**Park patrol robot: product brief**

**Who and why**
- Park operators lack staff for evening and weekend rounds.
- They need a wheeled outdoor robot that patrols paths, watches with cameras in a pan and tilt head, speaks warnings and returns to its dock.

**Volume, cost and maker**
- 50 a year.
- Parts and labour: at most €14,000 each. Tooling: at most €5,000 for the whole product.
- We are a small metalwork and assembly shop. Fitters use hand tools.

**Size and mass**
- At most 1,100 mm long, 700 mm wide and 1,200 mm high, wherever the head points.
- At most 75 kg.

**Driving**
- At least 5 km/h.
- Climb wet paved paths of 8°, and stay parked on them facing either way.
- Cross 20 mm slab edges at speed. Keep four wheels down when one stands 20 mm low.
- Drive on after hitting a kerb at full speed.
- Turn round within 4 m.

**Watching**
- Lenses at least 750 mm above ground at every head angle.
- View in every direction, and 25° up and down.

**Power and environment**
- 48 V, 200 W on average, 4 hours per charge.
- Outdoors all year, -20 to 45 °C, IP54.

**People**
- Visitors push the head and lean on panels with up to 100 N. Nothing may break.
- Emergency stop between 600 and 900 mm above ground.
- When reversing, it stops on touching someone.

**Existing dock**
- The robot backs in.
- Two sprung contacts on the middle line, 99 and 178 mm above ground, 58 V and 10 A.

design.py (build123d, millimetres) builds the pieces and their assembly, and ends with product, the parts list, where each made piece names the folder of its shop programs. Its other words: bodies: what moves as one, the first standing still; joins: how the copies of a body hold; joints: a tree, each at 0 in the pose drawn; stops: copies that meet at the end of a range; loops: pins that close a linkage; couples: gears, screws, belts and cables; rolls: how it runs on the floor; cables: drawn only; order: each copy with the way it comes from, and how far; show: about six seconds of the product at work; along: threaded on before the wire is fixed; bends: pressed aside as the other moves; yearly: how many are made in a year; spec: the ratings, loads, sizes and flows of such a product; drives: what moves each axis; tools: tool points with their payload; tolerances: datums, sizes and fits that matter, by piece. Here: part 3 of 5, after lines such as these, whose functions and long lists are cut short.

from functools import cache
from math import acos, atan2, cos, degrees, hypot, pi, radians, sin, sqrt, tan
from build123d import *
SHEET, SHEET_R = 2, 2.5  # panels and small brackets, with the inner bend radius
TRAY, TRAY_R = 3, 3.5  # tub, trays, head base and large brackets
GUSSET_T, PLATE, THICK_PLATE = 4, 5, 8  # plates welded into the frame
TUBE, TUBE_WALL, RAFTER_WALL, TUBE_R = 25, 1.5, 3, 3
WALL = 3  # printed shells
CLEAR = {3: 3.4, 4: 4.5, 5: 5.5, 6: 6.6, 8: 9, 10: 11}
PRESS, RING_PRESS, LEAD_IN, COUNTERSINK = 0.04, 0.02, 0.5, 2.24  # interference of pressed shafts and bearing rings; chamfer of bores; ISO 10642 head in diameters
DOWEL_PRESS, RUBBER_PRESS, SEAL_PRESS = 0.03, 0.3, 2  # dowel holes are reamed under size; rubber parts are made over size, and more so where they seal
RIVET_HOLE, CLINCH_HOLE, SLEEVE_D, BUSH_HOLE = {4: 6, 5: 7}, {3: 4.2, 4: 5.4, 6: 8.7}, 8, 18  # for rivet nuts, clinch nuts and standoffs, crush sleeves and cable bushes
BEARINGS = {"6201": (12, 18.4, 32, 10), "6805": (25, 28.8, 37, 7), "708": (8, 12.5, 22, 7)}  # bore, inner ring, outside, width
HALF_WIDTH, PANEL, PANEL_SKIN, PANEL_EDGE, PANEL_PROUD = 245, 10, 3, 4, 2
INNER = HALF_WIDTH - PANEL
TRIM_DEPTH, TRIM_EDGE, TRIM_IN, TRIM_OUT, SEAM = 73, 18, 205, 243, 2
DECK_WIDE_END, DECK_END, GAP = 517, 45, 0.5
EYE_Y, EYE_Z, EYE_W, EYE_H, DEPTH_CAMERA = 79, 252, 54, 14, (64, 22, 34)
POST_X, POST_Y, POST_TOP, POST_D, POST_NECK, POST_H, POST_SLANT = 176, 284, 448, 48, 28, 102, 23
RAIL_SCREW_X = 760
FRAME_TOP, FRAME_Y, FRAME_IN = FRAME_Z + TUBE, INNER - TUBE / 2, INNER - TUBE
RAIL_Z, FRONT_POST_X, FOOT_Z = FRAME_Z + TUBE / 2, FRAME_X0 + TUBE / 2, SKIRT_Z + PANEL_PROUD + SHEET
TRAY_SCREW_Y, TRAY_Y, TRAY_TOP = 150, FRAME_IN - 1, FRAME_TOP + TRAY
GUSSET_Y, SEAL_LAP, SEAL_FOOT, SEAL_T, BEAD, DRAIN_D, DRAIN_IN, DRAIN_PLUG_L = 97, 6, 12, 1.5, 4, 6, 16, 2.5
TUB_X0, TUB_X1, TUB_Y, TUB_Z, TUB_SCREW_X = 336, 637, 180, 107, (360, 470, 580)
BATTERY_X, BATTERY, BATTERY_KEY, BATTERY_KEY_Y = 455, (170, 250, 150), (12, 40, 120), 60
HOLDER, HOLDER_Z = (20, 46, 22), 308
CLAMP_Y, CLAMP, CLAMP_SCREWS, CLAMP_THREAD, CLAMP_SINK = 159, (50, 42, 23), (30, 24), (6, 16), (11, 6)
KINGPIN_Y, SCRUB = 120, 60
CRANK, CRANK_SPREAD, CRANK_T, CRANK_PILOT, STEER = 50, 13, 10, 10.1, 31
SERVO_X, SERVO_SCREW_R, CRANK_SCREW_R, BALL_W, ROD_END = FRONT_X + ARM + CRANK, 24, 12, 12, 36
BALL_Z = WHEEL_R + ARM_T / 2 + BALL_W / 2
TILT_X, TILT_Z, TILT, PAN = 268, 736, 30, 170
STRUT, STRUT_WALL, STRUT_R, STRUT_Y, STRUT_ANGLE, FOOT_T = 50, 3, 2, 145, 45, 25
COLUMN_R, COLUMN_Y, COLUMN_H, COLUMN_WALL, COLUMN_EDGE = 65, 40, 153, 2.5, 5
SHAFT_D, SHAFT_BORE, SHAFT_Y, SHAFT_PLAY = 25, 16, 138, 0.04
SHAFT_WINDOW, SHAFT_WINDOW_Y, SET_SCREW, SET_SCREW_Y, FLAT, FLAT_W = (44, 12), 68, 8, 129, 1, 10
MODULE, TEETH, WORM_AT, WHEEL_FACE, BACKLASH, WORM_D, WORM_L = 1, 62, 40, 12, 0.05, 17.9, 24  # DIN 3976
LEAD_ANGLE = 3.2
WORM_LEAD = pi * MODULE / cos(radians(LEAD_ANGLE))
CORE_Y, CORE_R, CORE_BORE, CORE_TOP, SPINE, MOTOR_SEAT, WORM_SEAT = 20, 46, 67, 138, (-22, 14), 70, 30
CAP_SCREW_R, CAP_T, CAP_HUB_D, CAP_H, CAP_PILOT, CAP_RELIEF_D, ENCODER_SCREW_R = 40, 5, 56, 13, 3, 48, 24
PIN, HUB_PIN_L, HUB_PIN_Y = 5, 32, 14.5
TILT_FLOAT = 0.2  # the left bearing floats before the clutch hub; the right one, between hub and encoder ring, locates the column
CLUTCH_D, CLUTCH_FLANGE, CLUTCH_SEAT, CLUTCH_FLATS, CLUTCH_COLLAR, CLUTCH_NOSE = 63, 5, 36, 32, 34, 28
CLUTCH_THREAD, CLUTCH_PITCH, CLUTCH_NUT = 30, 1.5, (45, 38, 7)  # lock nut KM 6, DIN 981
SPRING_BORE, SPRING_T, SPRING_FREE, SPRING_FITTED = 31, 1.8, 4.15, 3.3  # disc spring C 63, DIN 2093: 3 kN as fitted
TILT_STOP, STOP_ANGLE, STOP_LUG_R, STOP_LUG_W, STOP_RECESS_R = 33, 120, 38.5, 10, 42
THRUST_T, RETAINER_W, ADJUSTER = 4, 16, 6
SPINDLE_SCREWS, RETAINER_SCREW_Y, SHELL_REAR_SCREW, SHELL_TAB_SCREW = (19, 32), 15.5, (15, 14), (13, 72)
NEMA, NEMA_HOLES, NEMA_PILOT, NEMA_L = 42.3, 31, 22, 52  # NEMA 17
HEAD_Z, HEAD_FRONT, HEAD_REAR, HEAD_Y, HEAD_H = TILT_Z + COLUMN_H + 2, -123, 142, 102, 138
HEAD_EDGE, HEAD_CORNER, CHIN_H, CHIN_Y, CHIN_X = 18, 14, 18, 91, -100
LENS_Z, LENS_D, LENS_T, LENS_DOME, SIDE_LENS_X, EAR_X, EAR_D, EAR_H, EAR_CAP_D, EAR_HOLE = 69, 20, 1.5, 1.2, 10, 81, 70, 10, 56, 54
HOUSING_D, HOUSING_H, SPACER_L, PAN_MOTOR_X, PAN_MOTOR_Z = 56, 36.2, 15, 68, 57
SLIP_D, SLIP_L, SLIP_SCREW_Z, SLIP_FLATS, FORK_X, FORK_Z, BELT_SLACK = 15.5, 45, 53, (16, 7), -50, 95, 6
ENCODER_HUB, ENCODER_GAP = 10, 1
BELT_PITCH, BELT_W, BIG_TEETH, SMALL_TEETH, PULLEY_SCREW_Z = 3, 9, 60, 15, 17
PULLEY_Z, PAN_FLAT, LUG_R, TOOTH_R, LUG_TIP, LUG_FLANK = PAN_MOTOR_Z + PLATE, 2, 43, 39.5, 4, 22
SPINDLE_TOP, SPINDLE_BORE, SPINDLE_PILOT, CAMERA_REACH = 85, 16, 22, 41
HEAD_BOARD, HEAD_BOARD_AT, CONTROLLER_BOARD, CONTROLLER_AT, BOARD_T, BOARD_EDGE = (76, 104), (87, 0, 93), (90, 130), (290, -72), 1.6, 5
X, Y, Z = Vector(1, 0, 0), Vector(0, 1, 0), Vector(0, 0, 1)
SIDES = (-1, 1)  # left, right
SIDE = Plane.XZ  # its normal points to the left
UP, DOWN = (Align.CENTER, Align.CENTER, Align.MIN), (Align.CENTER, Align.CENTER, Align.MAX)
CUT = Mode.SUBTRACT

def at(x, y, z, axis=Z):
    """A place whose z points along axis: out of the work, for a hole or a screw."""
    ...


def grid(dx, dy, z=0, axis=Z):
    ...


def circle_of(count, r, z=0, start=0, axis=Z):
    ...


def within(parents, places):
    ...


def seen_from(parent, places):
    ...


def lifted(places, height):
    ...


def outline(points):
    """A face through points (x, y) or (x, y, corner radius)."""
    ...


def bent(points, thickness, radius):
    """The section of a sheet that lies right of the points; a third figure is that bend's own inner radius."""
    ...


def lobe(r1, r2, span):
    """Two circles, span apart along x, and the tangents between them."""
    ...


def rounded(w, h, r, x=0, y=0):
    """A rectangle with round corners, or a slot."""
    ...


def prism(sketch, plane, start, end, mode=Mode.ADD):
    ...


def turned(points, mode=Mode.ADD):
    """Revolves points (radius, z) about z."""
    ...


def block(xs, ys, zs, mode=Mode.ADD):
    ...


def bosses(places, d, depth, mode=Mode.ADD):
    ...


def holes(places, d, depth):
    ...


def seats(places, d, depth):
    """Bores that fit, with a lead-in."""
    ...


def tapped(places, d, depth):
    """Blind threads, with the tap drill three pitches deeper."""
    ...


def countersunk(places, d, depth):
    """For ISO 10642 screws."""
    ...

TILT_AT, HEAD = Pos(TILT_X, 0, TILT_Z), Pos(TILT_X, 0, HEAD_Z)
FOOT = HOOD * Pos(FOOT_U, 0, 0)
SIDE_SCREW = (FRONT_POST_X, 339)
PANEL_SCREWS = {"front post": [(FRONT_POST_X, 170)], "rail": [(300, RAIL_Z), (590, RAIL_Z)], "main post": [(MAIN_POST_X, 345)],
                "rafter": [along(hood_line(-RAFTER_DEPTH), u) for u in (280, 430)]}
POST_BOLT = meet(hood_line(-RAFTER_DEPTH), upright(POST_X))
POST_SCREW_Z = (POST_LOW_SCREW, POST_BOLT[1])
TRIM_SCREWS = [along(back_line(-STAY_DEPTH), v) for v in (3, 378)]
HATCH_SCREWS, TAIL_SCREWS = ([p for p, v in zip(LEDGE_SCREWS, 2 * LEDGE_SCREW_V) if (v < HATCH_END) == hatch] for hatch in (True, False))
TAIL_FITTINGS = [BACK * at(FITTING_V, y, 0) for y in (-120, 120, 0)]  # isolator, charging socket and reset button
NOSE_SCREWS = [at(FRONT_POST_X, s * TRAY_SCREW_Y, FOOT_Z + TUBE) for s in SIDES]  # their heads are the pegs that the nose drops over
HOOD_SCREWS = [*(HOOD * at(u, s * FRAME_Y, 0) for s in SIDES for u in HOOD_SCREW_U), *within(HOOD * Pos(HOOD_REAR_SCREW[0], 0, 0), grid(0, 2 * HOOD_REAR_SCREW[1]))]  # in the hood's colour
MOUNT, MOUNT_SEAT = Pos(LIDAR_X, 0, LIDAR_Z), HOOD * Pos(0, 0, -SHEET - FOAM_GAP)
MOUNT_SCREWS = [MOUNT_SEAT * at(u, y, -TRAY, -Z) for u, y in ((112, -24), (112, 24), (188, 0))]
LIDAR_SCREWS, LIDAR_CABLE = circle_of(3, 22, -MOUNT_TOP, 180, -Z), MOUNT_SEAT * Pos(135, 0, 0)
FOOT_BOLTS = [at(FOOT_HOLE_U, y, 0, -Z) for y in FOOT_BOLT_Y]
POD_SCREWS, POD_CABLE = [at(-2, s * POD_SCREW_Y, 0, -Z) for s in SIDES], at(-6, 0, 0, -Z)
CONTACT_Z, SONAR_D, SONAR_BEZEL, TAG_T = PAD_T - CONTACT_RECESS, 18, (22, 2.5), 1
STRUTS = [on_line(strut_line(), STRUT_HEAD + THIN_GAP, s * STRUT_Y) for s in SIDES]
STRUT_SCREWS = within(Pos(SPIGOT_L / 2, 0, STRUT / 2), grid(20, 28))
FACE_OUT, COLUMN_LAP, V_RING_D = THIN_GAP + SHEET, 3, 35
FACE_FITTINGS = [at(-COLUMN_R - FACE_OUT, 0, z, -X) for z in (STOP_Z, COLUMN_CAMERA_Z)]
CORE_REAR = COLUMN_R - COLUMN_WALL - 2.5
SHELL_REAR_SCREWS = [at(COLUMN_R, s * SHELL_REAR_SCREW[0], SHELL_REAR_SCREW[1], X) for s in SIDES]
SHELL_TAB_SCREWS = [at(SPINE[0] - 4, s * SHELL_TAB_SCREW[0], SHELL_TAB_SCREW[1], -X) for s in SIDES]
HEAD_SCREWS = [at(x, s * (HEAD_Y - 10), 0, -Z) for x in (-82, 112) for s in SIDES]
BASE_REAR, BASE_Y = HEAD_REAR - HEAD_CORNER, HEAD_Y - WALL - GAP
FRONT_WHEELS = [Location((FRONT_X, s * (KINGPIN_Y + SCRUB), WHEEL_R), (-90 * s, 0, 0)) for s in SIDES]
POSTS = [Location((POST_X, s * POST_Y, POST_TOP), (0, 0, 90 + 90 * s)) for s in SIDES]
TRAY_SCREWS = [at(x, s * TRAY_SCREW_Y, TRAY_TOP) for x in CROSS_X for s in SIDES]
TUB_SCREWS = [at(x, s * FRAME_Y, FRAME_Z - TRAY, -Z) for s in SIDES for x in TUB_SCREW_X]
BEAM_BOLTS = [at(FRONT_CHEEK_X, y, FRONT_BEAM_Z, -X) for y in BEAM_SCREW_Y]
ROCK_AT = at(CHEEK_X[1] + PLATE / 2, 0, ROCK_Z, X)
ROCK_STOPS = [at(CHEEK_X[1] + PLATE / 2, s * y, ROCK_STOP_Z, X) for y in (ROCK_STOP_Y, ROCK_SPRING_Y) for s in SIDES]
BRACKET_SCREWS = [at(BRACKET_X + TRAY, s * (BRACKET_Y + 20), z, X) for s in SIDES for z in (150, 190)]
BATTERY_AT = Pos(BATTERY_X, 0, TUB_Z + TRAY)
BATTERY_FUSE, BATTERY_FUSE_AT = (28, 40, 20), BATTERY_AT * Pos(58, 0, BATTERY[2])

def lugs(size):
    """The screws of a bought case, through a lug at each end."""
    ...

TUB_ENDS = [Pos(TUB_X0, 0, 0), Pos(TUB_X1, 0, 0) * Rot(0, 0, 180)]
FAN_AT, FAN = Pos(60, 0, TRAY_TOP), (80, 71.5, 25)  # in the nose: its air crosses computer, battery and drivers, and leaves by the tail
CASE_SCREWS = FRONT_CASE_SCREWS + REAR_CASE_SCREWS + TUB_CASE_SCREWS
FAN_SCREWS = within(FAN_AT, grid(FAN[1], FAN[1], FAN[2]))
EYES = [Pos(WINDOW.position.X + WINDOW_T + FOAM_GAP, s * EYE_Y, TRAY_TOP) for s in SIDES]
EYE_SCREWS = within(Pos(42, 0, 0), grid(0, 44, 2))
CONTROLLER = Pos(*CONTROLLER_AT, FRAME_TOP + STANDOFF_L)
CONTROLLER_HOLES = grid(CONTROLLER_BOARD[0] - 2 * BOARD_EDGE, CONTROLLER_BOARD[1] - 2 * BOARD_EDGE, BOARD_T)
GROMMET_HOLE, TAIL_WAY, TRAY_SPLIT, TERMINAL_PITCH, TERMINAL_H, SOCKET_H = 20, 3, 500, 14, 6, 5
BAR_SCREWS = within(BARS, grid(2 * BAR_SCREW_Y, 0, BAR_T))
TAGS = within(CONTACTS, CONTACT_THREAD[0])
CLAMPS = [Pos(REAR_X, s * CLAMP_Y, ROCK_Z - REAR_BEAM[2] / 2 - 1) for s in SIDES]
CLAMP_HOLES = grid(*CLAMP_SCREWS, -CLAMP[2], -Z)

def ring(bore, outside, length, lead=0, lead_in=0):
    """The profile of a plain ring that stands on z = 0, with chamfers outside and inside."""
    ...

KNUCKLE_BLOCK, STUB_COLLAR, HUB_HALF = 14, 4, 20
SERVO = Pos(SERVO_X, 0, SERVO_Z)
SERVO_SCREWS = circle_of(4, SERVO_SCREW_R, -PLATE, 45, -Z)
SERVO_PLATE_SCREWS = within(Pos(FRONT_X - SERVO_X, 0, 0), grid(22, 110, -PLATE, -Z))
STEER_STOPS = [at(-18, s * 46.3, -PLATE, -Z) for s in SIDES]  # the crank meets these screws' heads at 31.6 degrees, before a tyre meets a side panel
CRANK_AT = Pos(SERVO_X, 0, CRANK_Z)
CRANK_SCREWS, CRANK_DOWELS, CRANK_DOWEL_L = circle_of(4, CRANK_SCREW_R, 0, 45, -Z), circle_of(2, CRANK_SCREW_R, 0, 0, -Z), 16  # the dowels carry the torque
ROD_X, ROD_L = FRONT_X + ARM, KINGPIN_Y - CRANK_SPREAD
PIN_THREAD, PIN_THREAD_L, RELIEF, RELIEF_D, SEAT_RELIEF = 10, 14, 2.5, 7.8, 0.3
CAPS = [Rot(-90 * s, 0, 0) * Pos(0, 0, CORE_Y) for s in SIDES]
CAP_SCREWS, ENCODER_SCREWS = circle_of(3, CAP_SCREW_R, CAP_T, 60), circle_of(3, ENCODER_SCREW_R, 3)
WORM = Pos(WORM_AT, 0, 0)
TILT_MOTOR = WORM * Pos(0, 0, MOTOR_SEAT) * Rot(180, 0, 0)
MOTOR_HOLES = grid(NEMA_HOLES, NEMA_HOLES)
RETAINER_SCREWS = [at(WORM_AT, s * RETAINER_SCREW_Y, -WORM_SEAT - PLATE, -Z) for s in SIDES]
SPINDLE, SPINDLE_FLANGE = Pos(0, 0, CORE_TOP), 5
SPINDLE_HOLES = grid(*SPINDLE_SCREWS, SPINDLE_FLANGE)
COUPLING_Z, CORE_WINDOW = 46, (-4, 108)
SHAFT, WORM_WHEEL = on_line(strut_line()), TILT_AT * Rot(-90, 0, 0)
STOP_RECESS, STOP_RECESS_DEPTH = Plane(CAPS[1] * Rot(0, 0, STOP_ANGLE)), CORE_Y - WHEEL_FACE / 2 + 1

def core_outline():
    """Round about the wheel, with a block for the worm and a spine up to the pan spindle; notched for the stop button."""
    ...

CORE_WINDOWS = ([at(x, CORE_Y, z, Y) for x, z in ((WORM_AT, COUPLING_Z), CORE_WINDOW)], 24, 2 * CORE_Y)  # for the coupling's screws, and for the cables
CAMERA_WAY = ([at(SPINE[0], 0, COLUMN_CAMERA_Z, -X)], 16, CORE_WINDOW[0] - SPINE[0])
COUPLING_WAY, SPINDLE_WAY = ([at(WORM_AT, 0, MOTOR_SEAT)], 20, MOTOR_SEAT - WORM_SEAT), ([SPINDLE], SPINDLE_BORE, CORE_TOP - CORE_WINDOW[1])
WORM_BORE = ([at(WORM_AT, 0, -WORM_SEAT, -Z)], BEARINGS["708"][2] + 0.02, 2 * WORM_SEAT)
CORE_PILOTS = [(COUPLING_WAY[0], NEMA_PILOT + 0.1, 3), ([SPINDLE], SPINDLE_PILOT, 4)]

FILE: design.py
CORE_THREADS = {"left cap": (within(CAPS[0], lifted(CAP_SCREWS, -CAP_T)), 4, 9), "right cap": (within(CAPS[1], lifted(CAP_SCREWS, -CAP_T)), 4, 9),
                "spindle": (within(SPINDLE, lifted(SPINDLE_HOLES, -SPINDLE_FLANGE)), 4, 9), "motor": (within(COUPLING_WAY[0], MOTOR_HOLES), 3, 9),
                "retainer": (lifted(RETAINER_SCREWS, -PLATE), 3, 9), "shells": (lifted(SHELL_REAR_SCREWS, CORE_REAR - COLUMN_R) + lifted(SHELL_TAB_SCREWS, -4), 3, 8)}


def stop_recess():
    """The room in which the clutch hub's lug swings; its ends are the tilt's stops."""
    apex, reach = -STOP_LUG_W / 2 / sin(radians(TILT_STOP)), 2 * STOP_RECESS_R
    with BuildSketch() as sketch:
        add(outline([(apex, 0), *((apex + reach, s * reach * tan(radians(TILT_STOP))) for s in SIDES)]))
        Circle(STOP_RECESS_R, mode=Mode.INTERSECT)
        fillet(sketch.vertices().sort_by(Axis.X)[-2:], 3.2)
    return sketch.sketch


def make_tilt_core():
    with BuildPart() as part:
        prism(core_outline(), SIDE, -CORE_Y, CORE_Y)
        for hole in (CORE_WINDOWS, CAMERA_WAY, COUPLING_WAY, SPINDLE_WAY, CORE_PILOTS[0]):
            holes(*hole)
        for seat in ((CAPS, CORE_BORE, 2 * CORE_Y), WORM_BORE, CORE_PILOTS[1]):
            seats(*seat)
        prism(stop_recess(), STOP_RECESS, -STOP_RECESS_DEPTH, 0, CUT)
        for thread in CORE_THREADS.values():
            tapped(*thread)
    return part.part


SEAT_R = (BEARINGS["6805"][2] - RING_PRESS) / 2
CAP_PROFILE = [(CAP_RELIEF_D / 2, -CAP_PILOT), (CORE_BORE / 2 - 0.5, -CAP_PILOT), (CORE_BORE / 2 - 0.02, 0.5 - CAP_PILOT), (CORE_BORE / 2 - 0.02, 0), (CORE_R, 0), (CORE_R, CAP_T), (CAP_HUB_D / 2, CAP_T),
               (CAP_HUB_D / 2, CAP_H), (16.5, CAP_H), (16.5, 7), (SEAT_R, 7), (SEAT_R, LEAD_IN), (SEAT_R + LEAD_IN, 0), (CAP_RELIEF_D / 2, 0)]
CAP_THREADS = (lifted(ENCODER_SCREWS, CAP_H - 3), 3, 7)


def make_bearing_cap():
    """Seats a 6805 bearing; z = 0 lies on the core."""
    with BuildPart() as part:
        turned(CAP_PROFILE)
        holes(CAP_SCREWS, CLEAR[4], CAP_T)
        tapped(*CAP_THREADS)
    return part.part


def make_worm_retainer():
    """Its set screw presses the thrust disc on the lower bearing, and so takes up the worm's end float."""
    with BuildPart() as part:
        prism(rounded(RETAINER_W, 2 * CORE_Y, 4), Plane.XY, -PLATE, 0)
        holes([at(0, 0, 0)], ADJUSTER, PLATE)
        holes(grid(0, 2 * RETAINER_SCREW_Y), CLEAR[3], PLATE)
    return part.part


THRUST_Z, THRUST_R, THRUST_RECESS = GAP - WORM_SEAT, BEARINGS["708"][2] / 2 - 0.05, (18, 1)
THRUST_PROFILE = [(0, 0), (THRUST_R, 0), (THRUST_R, THRUST_T - 0.3), (THRUST_R - 0.3, THRUST_T), (0, THRUST_T)]


def make_thrust_disc():
    """Bears on the outer ring only."""
    with BuildPart() as part:
        turned(THRUST_PROFILE)
        holes([at(0, 0, THRUST_T)], *THRUST_RECESS)
    return part.part


SHAFT_R = (SHAFT_D - SHAFT_PLAY) / 2
SHAFT_PROFILE = [(SHAFT_BORE / 2, -SHAFT_Y), (SHAFT_R - 0.5, -SHAFT_Y), (SHAFT_R, 2 - SHAFT_Y), (SHAFT_R, SHAFT_Y - 2), (SHAFT_R - 0.5, SHAFT_Y), (SHAFT_BORE / 2, SHAFT_Y)]
SHAFT_PIN_HOLE = ([at(SHAFT_R, HUB_PIN_Y, 0, X)], PIN - DOWEL_PRESS, SHAFT_D)


def shaft_window(s):
    return rounded(SHAFT_WINDOW[1], SHAFT_WINDOW[0], SHAFT_WINDOW[1] / 2, 0, s * SHAFT_WINDOW_Y)


def make_tilt_shaft():
    """Along y. The cables leave by a window in each barrel."""
    with BuildPart() as part:
        revolve(outline(SHAFT_PROFILE), Axis.Y)
        for s in SIDES:
            prism(shaft_window(s), Plane.XY, 0, SHAFT_D, CUT)
            prism(rounded(SHAFT_D, FLAT_W, 0, 0, s * SET_SCREW_Y), Plane.XY, SHAFT_R - FLAT, SHAFT_R, CUT)
        holes(*SHAFT_PIN_HOLE)
    return part.part


WHEEL_PITCH_R = MODULE * TEETH / 2 / cos(radians(LEAD_ANGLE))
PLATE_Z = -WHEEL_FACE / 2 - TRAY
NUT_Z, SEAT_END, FLANGE_END = PLATE_Z - SPRING_FITTED, PLATE_Z + GAP, WHEEL_FACE / 2 + CLUTCH_FLANGE
CLUTCH_RELIEF_D, CLUTCH_FLAT_END, CLUTCH_END = 27.7, 0.3 - WHEEL_FACE / 2, TILT_FLOAT - CORE_Y
HUB_PIN_HOLE = ([Rot(0, 0, STRUT_ANGLE - STOP_ANGLE) * at(CLUTCH_COLLAR / 2, 0, HUB_PIN_Y, X)], PIN - DOWEL_PRESS, CLUTCH_COLLAR)


def hub_profile(flange):
    """From the left bearing: thread, relief, the wheel's seat, the flange of that radius, the pin's collar."""
    bore, nose, thread, relief, seat, collar = (d / 2 for d in (SHAFT_D, CLUTCH_NOSE, CLUTCH_THREAD, CLUTCH_RELIEF_D, CLUTCH_SEAT - SHAFT_PLAY, CLUTCH_COLLAR))
    return [(bore, CLUTCH_END + 0.3), (bore + 0.3, CLUTCH_END), (nose, CLUTCH_END), (thread, CLUTCH_END + 1), (thread, SEAT_END - RELIEF), (relief, SEAT_END - RELIEF), (relief, SEAT_END),
            (seat - LEAD_IN, SEAT_END), (seat, SEAT_END + LEAD_IN), (seat, WHEEL_FACE / 2), (flange, WHEEL_FACE / 2), (flange, FLANGE_END), (collar, FLANGE_END), (collar, CORE_Y - 1),
            (nose, CORE_Y - 1), (nose, CORE_Y), (bore + 0.3, CORE_Y), (bore, CORE_Y - 0.3)]


def flange_outline():
    with BuildSketch() as sketch:
        Rectangle(STOP_LUG_R + 1, STOP_LUG_W, align=(Align.MIN, Align.CENTER))
        Circle(STOP_LUG_R, mode=Mode.INTERSECT)
        Circle(CLUTCH_D / 2)
        fillet([v for v in sketch.vertices() if 0 < v.X < CLUTCH_D / 2 and v.Y], 2.2)
    return sketch.sketch


def make_clutch_hub():
    """Pinned to the shaft. The greased worm wheel slips on it at 18 N m, set by the nut; the lug then takes a push on the head to the shaft."""
    with BuildPart() as part:
        turned(hub_profile(CLUTCH_SEAT / 2 + 1))
        prism(flange_outline(), Plane.XY, WHEEL_FACE / 2, FLANGE_END)
        Cylinder(SHAFT_D / 2, 2 * FLANGE_END, mode=CUT)
        for s in SIDES:  # flats for the plate
            block((-CLUTCH_SEAT, CLUTCH_SEAT), (s * CLUTCH_FLATS / 2, s * CLUTCH_SEAT), (SEAT_END, CLUTCH_FLAT_END), CUT)
        holes(*HUB_PIN_HOLE)
    return part.part


def make_clutch_plate():
    """Keyed on the hub's flats, so that a slipping wheel doesn't turn spring and nut."""
    with BuildPart() as part:
        Cylinder(CLUTCH_D / 2, TRAY, align=UP)
        with BuildSketch():
            Circle(CLUTCH_SEAT / 2 + 0.15)
            Rectangle(CLUTCH_D, CLUTCH_FLATS + 0.3, mode=Mode.INTERSECT)
        extrude(amount=TRAY, mode=CUT)
    return part.part


def make_disc_spring():
    """As fitted; its rim stands on z = 0."""
    a, b, top = SPRING_BORE / 2, CLUTCH_D / 2, SPRING_FITTED
    with BuildPart() as part:
        turned([(b - 0.6, 0), (b, 0), (b, SPRING_T), (a + 0.6, top), (a, top), (a, top - SPRING_T)])
    return part.part


def make_clutch_nut():
    outside, face, high = CLUTCH_NUT
    with BuildPart() as part:
        turned([(CLUTCH_THREAD / 2, 0), (face / 2, 0), (outside / 2, 2), (outside / 2, high), (CLUTCH_THREAD / 2, high)])
        with PolarLocations(outside / 2, 4):  # for a hook spanner
            Box(4, 5, high, align=UP, mode=CUT)
    return part.part


def tooth_outline():
    """Involute teeth of 20 degrees, a gap on +x."""
    pressure = atan2(tan(radians(20)), cos(radians(LEAD_ANGLE)))
    base, root, tip = WHEEL_PITCH_R * cos(pressure), WHEEL_PITCH_R - 1.25 * MODULE, WHEEL_PITCH_R + 1.5 * MODULE
    involute = lambda a: tan(a) - a
    half = lambda r: pi / 2 / TEETH - BACKLASH / 2 / WHEEL_PITCH_R + involute(pressure) - involute(acos(base / r))
    spot = lambda r, a: (r * cos(a), r * sin(a))
    with BuildSketch() as sketch:
        with BuildLine():
            for k in range(TEETH):
                mid = (2 * k + 1) * pi / TEETH
                for s in SIDES:
                    ThreePointArc(*(spot(r, mid + s * half(r)) for r in (root, WHEEL_PITCH_R, tip)))
                Line(spot(tip, mid - half(tip)), spot(tip, mid + half(tip)))
                Line(spot(root, mid + half(root)), spot(root, mid + 2 * pi / TEETH - half(root)))
        make_face()
    return sketch.sketch


def make_worm_wheel():
    """Bought with its worm, bored and faced to order; throated, so that the teeth touch along a line."""
    twist = degrees(WHEEL_FACE * tan(radians(LEAD_ANGLE)) / WHEEL_PITCH_R)
    with BuildPart() as part:
        add(Solid.extrude_linear_with_rotation((Pos(0, 0, -WHEEL_FACE / 2) * Rot(0, 0, -twist / 2) * tooth_outline()).face(), (0, 0, 0), (0, 0, WHEEL_FACE), twist))
        Torus(WORM_AT, WORM_AT - WHEEL_PITCH_R - MODULE, mode=CUT)
        seats([at(0, 0, s * WHEEL_FACE / 2, s * Z) for s in SIDES], CLUTCH_SEAT, WHEEL_FACE)
    return part.part


WORM_TIP, WORM_ROOT, WORM_JOURNAL, WORM_SHOULDER = WORM_D / 2 + MODULE, WORM_D / 2 - 1.25 * MODULE, 7.98, WORM_SEAT - 7
WORM_FOOT, GROOVE_FLOOR = THRUST_Z + THRUST_T, 0.66
WORM_PROFILE = [(0, WORM_FOOT), (WORM_JOURNAL / 2 - 0.5, WORM_FOOT), (WORM_JOURNAL / 2, WORM_FOOT + 0.5), (WORM_JOURNAL / 2, WORM_FOOT + 7), (6, WORM_FOOT + 7), (6, -WORM_L / 2), (WORM_TIP, -WORM_L / 2),
                (WORM_TIP, WORM_L / 2), (6, WORM_L / 2), (6, WORM_SHOULDER), (WORM_JOURNAL / 2, WORM_SHOULDER), (WORM_JOURNAL / 2, COUPLING_Z - 1.5), (WORM_JOURNAL / 2 - 0.5, COUPLING_Z - 1), (0, COUPLING_Z - 1)]


def make_worm():
    """One start, right-handed; a thread faces -x at z = 0."""
    rise = WORM_TIP + 0.3 - WORM_ROOT
    wide = GROOVE_FLOOR / 2 + rise * tan(radians(20))
    groove = Plane.XZ * outline([(WORM_ROOT, -GROOVE_FLOOR / 2), (WORM_ROOT + rise, -wide), (WORM_ROOT + rise, wide), (WORM_ROOT, GROOVE_FLOOR / 2)])
    turn = Solid.sweep(groove.face(), Edge.make_helix(WORM_LEAD, WORM_LEAD, WORM_ROOT), is_frenet=True)
    with BuildPart() as part:
        with Locations(Rot(0, 0, 90)):
            add(Solid.revolve((Plane.XZ * outline(WORM_PROFILE)).face(), 360, Axis.Z))
        for k in range(-5, 5):
            add(Pos(0, 0, k * WORM_LEAD) * turn, mode=CUT)
    return part.part


def make_coupling():
    with BuildPart() as part:
        turned([(WORM_JOURNAL / 2, -10), (9, -10), (9, 10), (2.5, 10), (2.5, -0.5), (WORM_JOURNAL / 2, -0.5)])
        holes([at(5.8, 9, s * 6, Y) for s in SIDES], 3, 7)  # its clamp screws
    return part.part


STEPPER_SOCKET = (0, NEMA / 2 + 4, 9 - NEMA_L)


def make_stepper(tapped_face):
    """NEMA 17 with its driver and encoder behind; the shaft points along +z from the face at z = 0."""
    with BuildPart() as part:
        prism(rounded(NEMA, NEMA, 5), Plane.XY, -NEMA_L, 0)
        Cylinder(NEMA_PILOT / 2, 2, align=UP)
        holes([at(0, 0, 2)], 5.1, 40)
        holes([at(0, 0, -4)], 26, 30)
        holes(MOTOR_HOLES, *((3, 6) if tapped_face else (CLEAR[3], NEMA_L)))
        with Locations(STEPPER_SOCKET):
            Box(16, 8, 8, align=DOWN)
    return part.part

def make_stepper_rotor():
    with BuildPart() as part:
        turned([(0, -37.9), (2.5, -37.9), (2.5, -33), (12.8, -33), (12.8, -5), (2.5, -5), (2.5, 24), (0, 24)])
    return part.part


ENCODER_SOCKET = (0, -33, 1.5)


def make_encoder_head():
    with BuildPart() as part:
        turned(ring(30, CAP_HUB_D, 3))
        block((-5, 5), (-20, ENCODER_SOCKET[1]), (0, 3))
        holes(ENCODER_SCREWS, CLEAR[3], 3)
    return part.part


ENCODER_SET_SCREW = at(20, 0, 3, X)


def make_encoder_ring():
    """Its hub stops on the bearing or the circlip, which sets the air gap."""
    with BuildPart() as part:
        turned([(SHAFT_D / 2, -ENCODER_HUB), (14.2, -ENCODER_HUB), (14.2, 0), (20, 0), (20, 6), (SHAFT_D / 2, 6)])
        holes([ENCODER_SET_SCREW], 3, 8)
    return part.part


def make_shaft_seal():
    r = (37 + RUBBER_PRESS) / 2
    with BuildPart() as part:
        turned([(r, 0), (r, -7), (17, -7), (17, -1.5), (14.5, -1.5), (14.5, -6), (SHAFT_R - 0.4, -5), (13.3, -3), (13.3, 0)])
    return part.part


# ---------------------------------------------------------------- Pan drive and the inside of the head
SPINDLE_RISE = HEAD_Z - TILT_Z - CORE_TOP  # from the core to the head's underside
PAN_BEARING_Z = (TRAY, TRAY + 7 + SPACER_L)
CIRCLIP_Z, SPINDLE_D = PAN_BEARING_Z[1] + 7, SHAFT_D - 0.02
GROOVE_D, GROOVE_W = 23.9, 1.3  # DIN 471
SPINDLE_PROFILE = [(SPINDLE_BORE / 2, -3), (SPINDLE_PILOT / 2 - 0.5, -3), (SPINDLE_PILOT / 2 - 0.02, -2.5), (SPINDLE_PILOT / 2 - 0.02, 0), (24, 0), (24, SPINDLE_FLANGE), (14, SPINDLE_FLANGE), *((r, z + SPINDLE_RISE) for r, z in (
    (14, TRAY), (SPINDLE_D / 2, TRAY), (SPINDLE_D / 2, CIRCLIP_Z), (GROOVE_D / 2, CIRCLIP_Z), (GROOVE_D / 2, CIRCLIP_Z + GROOVE_W), (SPINDLE_D / 2, CIRCLIP_Z + GROOVE_W), (SPINDLE_D / 2, SPINDLE_TOP - 1),
    (SPINDLE_D / 2 - 0.5, SPINDLE_TOP), (SPINDLE_BORE / 2, SPINDLE_TOP)))]
HOUSING_PROFILE = [(19, 0), (HOUSING_D / 2, 0), (HOUSING_D / 2, HOUSING_H), (17, HOUSING_H), (17, 14 + SPACER_L), (SEAT_R, 14 + SPACER_L), (SEAT_R, 0.5)]
PAN_SPACER_PROFILE = ring(33, 36.8, SPACER_L)
HOUSING_SCREWS = circle_of(4, 23.5, 0, 45, -Z)
HOUSING_THREADS = [(HOUSING_SCREWS, 3, 8), (lifted(ENCODER_SCREWS, HOUSING_H - 3), 3, 7)]
PAN_MOTOR = Pos(PAN_MOTOR_X, 0, PAN_MOTOR_Z)
MOTOR_BRACKET_Y, MOTOR_BRACKET_FOOT, MOTOR_BRACKET_W = 25, 44, 44
MOTOR_BRACKET_SCREWS = within(Pos(PAN_MOTOR_X - 2.5, 0, 0), grid(25, 2 * MOTOR_BRACKET_FOOT - 9.5, 2 * TRAY))
CAMERAS = [Location((x, y, LENS_Z), (0, 0, turn)) for x, y, turn in ((HEAD_FRONT + WALL + 2, 0, 0), (SIDE_LENS_X, WALL + 2 - HEAD_Y, 90), (SIDE_LENS_X, HEAD_Y - WALL - 2, -90))]
CAMERA_SCREWS = [at(CAMERA_REACH + SHEET, s * 10, 0, X) for s in SIDES]
CAMERA_FEET = [at(CAMERA_REACH + 14, s * 12, TRAY + SHEET - LENS_Z) for s in SIDES]
HEAD_BOARD_HOLES = grid(HEAD_BOARD[0] - 2 * BOARD_EDGE, HEAD_BOARD[1] - 2 * BOARD_EDGE, BOARD_T)
HEAD_STANDOFFS = within(Pos(*HEAD_BOARD_AT[:2], TRAY - BOARD_T), HEAD_BOARD_HOLES)
LONG_STANDOFF = HEAD_BOARD_AT[2] - TRAY
STANDOFF_THREADS = ([at(0, 0, 0, -Z), at(0, 0, LONG_STANDOFF)], 3, 7)
STANDOFF_SCREWS = [at(p.position.X, p.position.Y, 0, -Z) for p in HEAD_STANDOFFS]  # countersunk: they pass over the column
SWITCH, SWITCH_AT = (34, 46, 16), Pos(-52, 58, TRAY)
SLIP_RING, FORK_FEET = HEAD * Pos(0, 0, SPINDLE_TOP), within(Pos(FORK_X + 15.5, 0, TRAY + SHEET), grid(0, 26))
SLIP_THREAD = ([at(SPINDLE_D / 2, 0, SPINDLE_RISE + SLIP_SCREW_Z, X)], 3, (SPINDLE_D - SPINDLE_BORE) / 2 + 0.5)
SLIP_TOP = FORK_Z - SPINDLE_TOP + 4


def make_pan_spindle():
    with BuildPart() as part:
        turned(SPINDLE_PROFILE)
        holes(SPINDLE_HOLES, CLEAR[4], SPINDLE_FLANGE)
        holes(*SLIP_THREAD)
        block((-SPINDLE_D, PAN_FLAT - SPINDLE_D / 2), (-SPINDLE_D, SPINDLE_D), (SPINDLE_RISE + PAN_MOTOR_Z, SPINDLE_RISE + SPINDLE_TOP), CUT)
    return part.part


def make_slip_ring_stator():
    """A capsule that hangs in the spindle's bore by its collar."""
    with BuildPart() as part:
        turned([(0, -SLIP_L), (SLIP_D / 2 - 1, -SLIP_L), (SLIP_D / 2, 1 - SLIP_L), (SLIP_D / 2, 0), (10, 0), (10, 2), (4.55, 2), (4.55, -20), (0, -20)])
    return part.part


def make_slip_ring_rotor():
    with BuildPart() as part:
        turned([(0, -19.9), (4.5, -19.9), (4.5, 4), (0, 4)])
        prism(rounded(*SLIP_FLATS, 1), Plane.XY, 4, SLIP_TOP)
    return part.part


def make_slip_ring_fork():
    """Turns the slip ring's rotor with the head by its flats, and leaves it free to centre itself."""
    with BuildPart() as part:
        prism(bent([(FORK_X + 21, TRAY), (FORK_X, TRAY), (FORK_X, FORK_Z), (9, FORK_Z)], SHEET, SHEET_R), SIDE, -18, 18)
        for y, w, start in ((0, SLIP_FLATS[1] + 0.2, -10), (-18, 20, FORK_X + 12), (18, 20, FORK_X + 12)):
            prism(rounded(120, w, 1, start + 60, y), Plane.XY, FORK_Z - SHEET, FORK_Z, CUT)
        holes(FORK_FEET, CLEAR[3], SHEET)
    return part.part


def make_pan_housing():
    """Seats two 6805 bearings, which the base holds in."""
    with BuildPart() as part:
        turned(HOUSING_PROFILE)
        for thread in HOUSING_THREADS:
            tapped(*thread)
    return part.part


def make_pan_spacer():
    with BuildPart() as part:
        turned(PAN_SPACER_PROFILE)
    return part.part


def make_head_base():
    """The head's floor, bent up in front to the chin."""
    chin = [(BASE_REAR, 0), (CHIN_X + 2, 0), (HEAD_FRONT + 3, CHIN_H - WALL)]
    with BuildPart() as part:
        prism(bent(chin, TRAY, TRAY_R), SIDE, GAP - CHIN_Y, CHIN_Y - GAP)
        prism(rounded(BASE_REAR - CHIN_X - 8, 2 * BASE_Y, 3, (BASE_REAR + CHIN_X + 8) / 2), Plane.XY, 0, TRAY)
        holes([at(0, 0, TRAY)], 32, TRAY)
        countersunk(HOUSING_SCREWS + STANDOFF_SCREWS, 3, TRAY)
        holes(HEAD_SCREWS, CLEAR[3], TRAY)
        feet = MOTOR_BRACKET_SCREWS + FORK_FEET + within(CAMERAS, CAMERA_FEET) + within(SWITCH_AT, lugs(SWITCH))
        holes([at(p.position.X, p.position.Y, TRAY) for p in feet], 3, TRAY)
    return part.part


def stop_tooth(tip, root):
    """Tapers along x from root to tip."""
    half = LUG_TIP / 2 + abs(tip - root) * tan(radians(LUG_FLANK))
    return outline([(root, -half), (tip, -LUG_TIP / 2, 0.5), (tip, LUG_TIP / 2, 0.5), (root, half)])


def make_motor_bracket():
    """A hat over the pan motor; its feet are slotted, 6 inward to slip the belt over the flanges and 1.5 outward to tension it, and its tooth meets the pan stop at 172.5 degrees each way."""
    y, foot, low, top, front = MOTOR_BRACKET_Y + TRAY, MOTOR_BRACKET_FOOT, 2 * TRAY, PAN_MOTOR_Z + TRAY, PAN_MOTOR_X - MOTOR_BRACKET_W / 2
    hat = [(-foot, low), (-y, low), (-y, top), (y, top), (y, low), (foot, low)]
    with BuildPart() as part:
        prism(bent(hat, TRAY, TRAY_R), Plane.YZ, front, front + MOTOR_BRACKET_W)
        prism(stop_tooth(TOOTH_R, front), Plane.XY, PAN_MOTOR_Z, top)
        holes([PAN_MOTOR * Pos(0, 0, TRAY)], NEMA_PILOT + 0.3, TRAY)
        holes(within(PAN_MOTOR, lifted(MOTOR_HOLES, TRAY)), CLEAR[3], TRAY)
        for p in MOTOR_BRACKET_SCREWS:
            prism(rounded(CLEAR[3] + BELT_SLACK + 1.5, CLEAR[3], CLEAR[3] / 2, p.position.X + (BELT_SLACK - 1.5) / 2, p.position.Y), Plane.XY, TRAY, low, CUT)
    return part.part


def make_pan_stop():
    """Keyed on the spindle's flat, under the fixed pulley."""
    with BuildPart() as part:
        Cylinder(20, PLATE, align=UP)
        prism(stop_tooth(-LUG_R, -10), Plane.XY, 0, PLATE)
        with BuildSketch():
            Circle(SPINDLE_D / 2 + 0.1)
            with Locations((PAN_FLAT - SPINDLE_D / 2 - 0.05, 0)):
                Rectangle(SPINDLE_D, SPINDLE_D, align=(Align.MAX, Align.CENTER), mode=CUT)
        extrude(amount=PLATE, mode=CUT)
    return part.part


def make_camera_bracket():
    """About the camera's lens, which looks along -x."""
    floor = TRAY - LENS_Z
    with BuildPart() as part:
        prism(bent([(CAMERA_REACH + 20, floor), (CAMERA_REACH, floor), (CAMERA_REACH, 16)], SHEET, SHEET_R), SIDE, -18, 18)
        holes(CAMERA_SCREWS + CAMERA_FEET, CLEAR[3], SHEET)
    return part.part


def make_head_camera():
    with BuildPart() as part:
        prism(rounded(32, 32, 3), Plane.YZ, 18, CAMERA_REACH)
        bosses([at(0, 0, 0, -X)], 14, 18)
        holes([at(0, 0, 0, -X)], 10, 1)
        holes(lifted(CAMERA_SCREWS, -SHEET), 3, 7)
    return part.part


def make_loudspeaker():
    with BuildPart() as part:
        turned([(21, 0), (25, 0), (25, -3), (12, -10), (12, -18), (0, -18), (0, -5), (6, -7)])
    return part.part


def pulley_radius(teeth):
    """Over the teeth of an HTD 3M pulley."""
    return teeth * BELT_PITCH / 2 / pi - 0.38


def pulley(teeth, bore, hub):
    r = pulley_radius(teeth)
    turned([(bore / 2, 0), (r + 2.5, 0), (r + 2.5, 1), (r, 1), (r, 11), (r + 2.5, 11), (r + 2.5, 12), (hub / 2, 12), (hub / 2, 21), (bore / 2, 21)])
    holes(circle_of(teeth, r - 0.2, 11), 1.9, 10)


def make_fixed_pulley():
    with BuildPart() as part:
        pulley(BIG_TEETH, SHAFT_D, 40)
        holes([at(-20, 0, PULLEY_SCREW_Z, -X)], 4, 12)
    return part.part


def make_motor_pulley():
    with BuildPart() as part:
        pulley(SMALL_TEETH, 5, 16)
        holes([at(8, 0, PULLEY_SCREW_Z, X)], 3, 8)
    return part.part


def make_belt():
    big, small = pulley_radius(BIG_TEETH), pulley_radius(SMALL_TEETH)
    with BuildPart() as part:
        prism(lobe(big + 1.3, small + 1.3, PAN_MOTOR_X), Plane.XY, 1.5, 1.5 + BELT_W)
        prism(lobe(big, small, PAN_MOTOR_X), Plane.XY, 1.5, 1.5 + BELT_W, CUT)
    return part.part


def make_v_ring():
    """As moulded: it stretches over the spindle, and its lip presses on the head base."""
    with BuildPart() as part:
        turned([(13.6, -6), (V_RING_D / 2, -6), (V_RING_D / 2, -2.6), (15.5, -2.3), (19, 0.1), (19, 0.6), (18, 0.6), (13.6, -2)])
    return part.part


def make_circlip():
    with BuildPart() as part:
        turned(ring(GROOVE_D, 28.6, 1.2))
        block((-1.5, 1.5), (0, 20), (0, 1.2), CUT)
    return part.part


# ---------------------------------------------------------------- Electrics
def circuit_board(size, mounts):
    prism(rounded(*size, 3), Plane.XY, 0, BOARD_T)
    holes(mounts, 3.2, BOARD_T)


def make_controller_board():
    with BuildPart() as part:
        circuit_board(CONTROLLER_BOARD, CONTROLLER_HOLES)
    return part.part


def make_head_board():
    with BuildPart() as part:
        circuit_board(HEAD_BOARD, HEAD_BOARD_HOLES)
    return part.part


def sockets_of(size, count):
    """A row on the +x face of a case."""
    return [at(size[0] / 2 + SOCKET_H, (k - (count - 1) / 2) * (size[1] - 6) / count, size[2] * 0.4, X) for k in range(count)]


def terminals_of(size, count):
    """Two rows on top of a case."""
    return [at(s * TERMINAL_PITCH / 2, (k - (count / 2 - 1) / 2) * TERMINAL_PITCH, size[2] + TERMINAL_H) for s in SIDES for k in range(count // 2)]


def make_case(size, sockets=0, fins=0, terminals=0, screw=4):
    """A bought unit on two lugs."""
    length, width, height = size
    with BuildPart() as part:
        prism(rounded(length, width, 3), Plane.XY, 0, height)
        prism(rounded(min(length, 24), width + 26, 4), Plane.XY, 0, 2)
        holes(lugs(size), CLEAR[screw], 2)
        for k in range(fins):
            with Locations((0, (k - (fins - 1) / 2) * (width - 10) / fins, height)):
                Box(length, 4, height / 5, align=DOWN, mode=CUT)
        for socket in sockets_of(size, sockets):
            with Locations(socket.position - SOCKET_H * X):
                Box(2 * SOCKET_H, 0.7 * (width - 6) / sockets, 10)
        if terminals:
            bosses(terminals_of(size, terminals), 10, height / 2)
    return part.part


FUSE_THREADS = seen_from(BATTERY_AT, within(BATTERY_FUSE_AT, lifted(lugs(BATTERY_FUSE), -2)))


def make_battery():
    with BuildPart() as part:
        prism(rounded(*BATTERY[:2], 6), Plane.XY, 0, BATTERY[2])
        holes(FUSE_THREADS, 4, 8)
        with Locations((BATTERY[0] / 2 + BATTERY_KEY[0] / 2, BATTERY_KEY_Y, BATTERY[2])):  # a rib with the charge and CAN sockets on top
            Box(*BATTERY_KEY, align=DOWN)
        prism(rounded(120, 64, 10, 0, BATTERY[2] - 4) - rounded(100, 44, 5, 0, BATTERY[2] - 4), Plane.YZ, -10, 10)  # handle
    return part.part


def make_fan():
    size, pitch, height = FAN
    with BuildPart() as part:
        prism(rounded(size, size, 4), Plane.XY, 0, height)
        holes([at(0, 0, height)], size - 3, height)
        Cylinder(17, height - 2, align=UP)
        with Locations(*(Rot(0, 0, 45 + 90 * k) * Pos(28, 0, 1.5) for k in range(4))):
            Box(24, 3, 3)
        with Locations(*(Rot(0, 0, 360 * k / 7) * Pos(26, 0, 13) * Rot(40, 0, 0) for k in range(7))):
            Box(21, 18, 1)
        holes(grid(pitch, pitch, height), CLEAR[4], height)
    return part.part


def make_depth_camera():
    with BuildPart() as part:
        prism(rounded(*DEPTH_CAMERA[:2], 4, 0, EYE_Z - TRAY_TOP), Plane.YZ, 0, DEPTH_CAMERA[2])
        prism(rounded(30, 54, 4, 33), Plane.XY, 0, 2)
        holes(EYE_SCREWS, CLEAR[3], 2)
        holes([at(0, y, EYE_Z - TRAY_TOP, -X) for y in (-18, 0, 18)], 9, 1)
    return part.part


def make_microphone():
    with BuildPart() as part:
        prism(rounded(30, 30, 3), Plane.XY, -4, 0)
    return part.part


def make_panel_unit(bezel, height, depth):
    """An isolator, socket or button for a 22 mm hole."""
    with BuildPart() as part:
        turned([(0, -depth), (10, -depth), (10, -14), (11, -14), (11, 0), (bezel / 2, 0), (bezel / 2, 5, 1), (11, 6), (11, height, 2), (0, height)])
    return part.part


def make_panel_nut():
    with BuildPart() as part:
        with BuildSketch():
            RegularPolygon(13, 6, major_radius=False)
            Circle(11, mode=CUT)
        extrude(amount=4)
    return part.part


def make_sonar():
    r, (bezel, high) = SONAR_D / 2, SONAR_BEZEL
    with BuildPart() as part:
        turned([(0, -20), (r, -20), (r + RUBBER_PRESS, -6), (r + RUBBER_PRESS, 0), (bezel / 2, 0), (bezel / 2, high, 1), (0, high)])
    return part.part


def make_grommet(*ways):
    """Slit, so that it goes round cables with their plugs on. ways: (x, y, diameter) of each cable that it seals."""
    r = GROMMET_HOLE / 2
    with BuildPart() as part:
        turned([(0, -TRAY - 2), (r, -TRAY - 2), (r + 1, -TRAY - 0.5), (r + 1, -TRAY), (r, -TRAY), (r, 0), (r + 2, 0), (r + 2, 2), (0, 2)])
        for x, y, d in ways:
            holes([at(x, y, 2)], d, TRAY + 4)
    return part.part


# ---------------------------------------------------------------- Standard parts
HEADS = {"ISO4762": {3: (5.5, 3, 2.5), 4: (7, 4, 3), 5: (8.5, 5, 4), 6: (10, 6, 5), 8: (13, 8, 6), 10: (16, 10, 8)},
         "ISO7380": {3: (5.7, 1.65, 2), 4: (7.6, 2.2, 2.5), 5: (9.5, 2.75, 3)}, "ISO10642": {3: (6.72, 1.86, 2), 4: (8.96, 2.48, 2.5)}, "ISO4026": {3: (3, 0, 1.5), 4: (4, 0, 2), 6: (6, 0, 3), 8: (8, 0, 4)}}
NUTS = {("ISO7040", 10): (16, 8.4, 11.4), ("ISO7040", 8): (13, 6.8, 9.2), ("ISO7040", 4): (7, 3.2, 5), ("ISO4035", 8): (13, 4, 4), ("ISO4035", 6): (10, 3, 3)}


def hexagon(across):
    with BuildSketch() as sketch:
        RegularPolygon(across / 2, 6, major_radius=False)
    return sketch.sketch


@cache
def make_screw(name):
    kind, size = name.split()[:2]
    d, length = map(int, size[1:].split("x"))
    head, high, key = HEADS[kind][d]
    r, top = head / 2, high * (kind in ("ISO4762", "ISO7380"))
    crown = {"ISO4762": [(d / 2, 0), (r, 0), (r, high, high / 10)], "ISO7380": [(d / 2, 0), (r, 0), (r, 0.15 * high), (0.82 * r, 0.55 * high), (0.45 * r, high)],
             "ISO10642": [(d / 2, -high), (r, 0)], "ISO4026": [(r, 0)]}[kind]
    with BuildPart() as part:
        turned([(0, -length), (0.38 * d, -length), (d / 2, 0.12 * d - length), *crown, (0, top)])
        prism(hexagon(key), Plane.XY, top - 0.4 * d, top, CUT)
    return part.part


def make_nut(kind, d):
    across, high, top = NUTS[kind, d]
    with BuildPart() as part:
        prism(hexagon(across), Plane.XY, 0, top)
        turned([(d / 2, 0), (across / 2, 0), (0.58 * across, d / 10), (0.58 * across, high - d / 10), (across / 2, high), *([(0.47 * across, high), (0.4 * across, top)] * (top > high)), (d / 2, top)], Mode.INTERSECT)
    return part.part


def make_insert(d, length):
    with BuildPart() as part:
        turned([(d / 2, -length), (d / 2 + 0.5, -length), (d / 2 + 0.5, 0), (d / 2, 0)])
    return part.part


def make_rivet_nut(d, length):
    """With a small countersunk head that lies flush."""
    r = RIVET_HOLE[d] / 2
    with BuildPart() as part:
        turned([(d / 2, -length), (r, -length), (r, -LEAD_IN), (r + LEAD_IN, 0), (CLEAR[d] / 2, 0), (CLEAR[d] / 2, -length / 2), (d / 2, -length / 2)])
    return part.part


def make_hood_nut():
    """A rivet nut whose high head stops the hood when its gasket is squeezed."""
    r = RIVET_HOLE[4] / 2
    with BuildPart() as part:
        turned([(2, -10), (r, -10), (r, 0), (4.5, 0), (4.5, PLATE), (CLEAR[4] / 2, PLATE), (CLEAR[4] / 2, -4), (2, -4)])
    return part.part


def make_washer(bore, outside, thickness):
    with BuildPart() as part:
        turned(ring(bore, outside, thickness))
    return part.part


def make_clinch_nut(d):
    (r, high), shank = {4: (3.95, 2), 6: (5.5, 4)}[d], CLINCH_HOLE[d] / 2
    with BuildPart() as part:
        turned([(d / 2, -0.9), (shank, -0.9), (shank, 0), (r, 0), (r, high), (d / 2, high)])
    return part.part


def make_crush_sleeve():
    with BuildPart() as part:
        turned(ring(5.3, SLEEVE_D, TUBE))
    return part.part


def make_cable_bush(way=15, press=RUBBER_PRESS):
    """The open one passes a network, USB or sensor plug; the slit one is squeezed shut on its cable."""
    r, bore = (BUSH_HOLE + press) / 2, way / 2
    with BuildPart() as part:
        turned([(bore, -7), (BUSH_HOLE / 2 - 0.5, -7), (r, -6), (r, 0), (r + 2, 0), (r + 2, 2), (bore, 2)])
    return part.part


def make_cable_holder():
    """Its back lies on z = 0; the cables are pushed in through the slit."""
    width, height, depth = HOLDER
    with BuildPart() as part:
        prism(rounded(height, depth, 3, 0, -depth / 2) - rounded(height - 3, depth - 3, 1.5, 0, -depth / 2), Plane.YZ, -width / 2, width / 2)
        block((-width, width), (-1, 1), (-depth, 2 - depth), CUT)
    return part.part


def make_dowel(d, length):
    with BuildPart() as part:
        turned([(0, 0), (d / 2 - 0.5, 0), (d / 2, 0.5), (d / 2, length - 0.5), (d / 2 - 0.5, length), (0, length)])
    return part.part


def make_rod(d, length):
    with BuildPart() as part:
        Cylinder(d / 2, length, align=DOWN)
    return part.part


def make_long_standoff():
    """With an M3 thread in each end."""
    with BuildPart() as part:
        prism(hexagon(5.5), Plane.XY, 0, LONG_STANDOFF)
        holes(*STANDOFF_THREADS)
    return part.part


def make_inner_ring(name):
    bore, race, _, width = BEARINGS[name]
    with BuildPart() as part:
        turned(ring(bore, race, width, 0, 0.3))
    return part.part


def make_outer_ring(name):
    _, race, outside, width = BEARINGS[name]
    with BuildPart() as part:
        turned(ring(race + 0.1, outside, width, 0.3))
    return part.part


# ---------------------------------------------------------------- Places of the fasteners and small parts
def sided(x, y, z):
    """A place on each side, pointing outward."""
    return [at(x, s * y, z, s * Y) for s in SIDES]


def inward(spots, y):
    return [at(x, s * y, z, -s * Y) for s in SIDES for x, z in spots]


def turned_over(places):
    return [p * Rot(180, 0, 0) for p in places]


PANEL_SPOTS = [spot for spots in PANEL_SCREWS.values() for spot in spots]
POST_SPOTS = [(POST_X, z) for z in POST_SCREW_Z]
CAP_PLACES = within(TILT_AT, CAPS)
WORM_AXIS = TILT_AT * WORM
ENCODER_HEADS = [CAP_PLACES[1] * Pos(0, 0, CAP_H), HEAD * Pos(0, 0, TRAY + HOUSING_H)]
MOTORS = [TILT_AT * TILT_MOTOR, HEAD * PAN_MOTOR * Rot(0, 0, -90)]
ENCODER_RINGS = lifted(ENCODER_HEADS, 3 + ENCODER_GAP)
PANEL_UNITS = TAIL_FITTINGS + within(TILT_AT, FACE_FITTINGS)
WHEEL_BEARINGS = within(FRONT_WHEELS, [Pos(0, 0, -HUB_HALF), Pos(0, 0, HUB_HALF - 10)])
SHAFT_BEARINGS = CAP_PLACES + [HEAD * Pos(0, 0, z) for z in PAN_BEARING_Z]
WORM_BEARINGS = [WORM_AXIS * Pos(0, 0, z) for z in (WORM_SHOULDER, WORM_FOOT)]
ROD_LENGTH = 65
DRAIN_PLUGS = [*within(TUB_ENDS, [at(DRAIN_IN, 0, TUB_Z, -Z)]), *within(TILT_AT, [at(0, s * 10, 0.1 - COLUMN_R, -Z) for s in SIDES]),
               *within(POSTS, [at(0, 0.2 - POST_D / 2, -67, -Y)])]  # in tub, column and antenna posts

# name: (standard, places)
SCREWS = {
    "Pivot bolt": ("ISO4762 M10x80", [ROCK_AT]),
    "Stop bolt": ("ISO4762 M8x80", ROCK_STOPS),
    "Clamp screw, thread lock": ("ISO4762 M6x30", within(CLAMPS, lifted(CLAMP_HOLES, -CLAMP_SINK[1]))),
    "Beam bolt, thread lock": ("ISO4762 M8x25", BEAM_BOLTS),
    "Servo screw, thread lock": ("ISO7380 M4x12", within(SERVO, SERVO_SCREWS)),
    "Servo plate screw, thread lock": ("ISO4762 M5x16", within(SERVO, SERVO_PLATE_SCREWS)),
    "Steering stop screw": ("ISO4762 M10x20", within(SERVO, STEER_STOPS)),
    "Crank screw, thread lock": ("ISO4762 M4x16", within(CRANK_AT, CRANK_SCREWS)),
    "Ball bolt, thread lock": ("ISO4762 M8x25", [at(ROD_X, s * y, BALL_Z + way * BALL_W / 2, way * Z) for y, way in ((CRANK_SPREAD, -1), (KINGPIN_Y, 1)) for s in SIDES]),
    "Tub screw, thread lock": ("ISO7380 M5x16", TUB_SCREWS),
    "Battery fuse screw, thread lock": ("ISO7380 M4x8", within(BATTERY_FUSE_AT, lugs(BATTERY_FUSE))),
    "Tray screw, thread lock": ("ISO7380 M5x16", TRAY_SCREWS),
    "Case screw, thread lock": ("ISO7380 M4x8", CASE_SCREWS),
    "Fan screw": ("ISO7380 M4x30", FAN_SCREWS),
    "Eye screw, thread lock": ("ISO7380 M3x5", within(EYES, EYE_SCREWS)),
    "Board screw, thread lock": ("ISO7380 M3x6", within(CONTROLLER, CONTROLLER_HOLES) + within(HEAD * Pos(*HEAD_BOARD_AT), HEAD_BOARD_HOLES)),
    "Bracket screw, thread lock": ("ISO4762 M5x10", BRACKET_SCREWS),
    "Bar screw, thread lock": ("ISO4762 M6x20", BAR_SCREWS),
    "Terminal screw, thread lock": ("ISO7380 M4x5", lifted(TAGS, TAG_T)),
    "Trim screw": ("ISO7380 M5x16", [p for x, z in TRIM_SCREWS for p in sided(x, TRIM_OUT - 3, z)]),
    "Rail screw": ("ISO7380 M5x12", sided(RAIL_SCREW_X, INNER, RAIL_Z)),  # keeps the thread for a lashing eye clean
    "Panel screw": ("ISO7380 M4x30", inward(PANEL_SPOTS, FRAME_IN)),
    "Side screw": ("ISO7380 M4x20", sided(SIDE_SCREW[0], HALF_WIDTH, SIDE_SCREW[1])),
    "Post screw": ("ISO7380 M4x16", inward(POST_SPOTS[:1], INNER)),
    "Post bolt": ("ISO7380 M4x40", inward([POST_BOLT], FRAME_IN)),
    "Lidar screw": ("ISO7380 M3x10", within(MOUNT, LIDAR_SCREWS)),
    "Mount screw": ("ISO7380 M4x8", MOUNT_SCREWS),
    "Nose screw, thread lock": ("ISO4762 M5x12", NOSE_SCREWS),
    "Hood screw": ("ISO7380 M4x16", HOOD_SCREWS),
    "Tail screw": ("ISO7380 M4x10", TAIL_SCREWS),
    "Hatch screw": ("ISO7380 M4x10", HATCH_SCREWS),
    "Foot bolt, thread lock": ("ISO4762 M8x20", within(FOOT, lifted(FOOT_BOLTS, SHEET + PLATE))),
    "Pod screw": ("ISO7380 M4x30", within(FOOT, POD_SCREWS)),
    "Strut screw, thread lock": ("ISO7380 M5x10", within(STRUTS, STRUT_SCREWS)),
    "Shaft set screw, thread lock": (f"ISO4026 M{SET_SCREW}x12", [SHAFT * at(0, s * SET_SCREW_Y, SHAFT_R - FLAT + 12) for s in SIDES]),
    "Cap screw, thread lock": ("ISO4762 M4x12", within(CAP_PLACES, CAP_SCREWS)),
    "Retainer screw, thread lock": ("ISO7380 M3x12", within(TILT_AT, RETAINER_SCREWS)),
    "Preload screw": (f"ISO4026 M{ADJUSTER}x10", [WORM_AXIS * at(0, 0, THRUST_Z - 10, -Z)]),  # run in until the worm has no float, then locked
    "Tilt motor screw": ("ISO4762 M3x60", within(WORM_AXIS * Pos(0, 0, MOTOR_SEAT + NEMA_L), MOTOR_HOLES)),
    "Encoder screw, thread lock": ("ISO7380 M3x8", within(ENCODER_HEADS, ENCODER_SCREWS)),
    "Encoder set screw, thread lock": ("ISO4026 M3x6", within(ENCODER_RINGS, [at(SHAFT_R + 6, 0, ENCODER_SET_SCREW.position.Z, X)])),
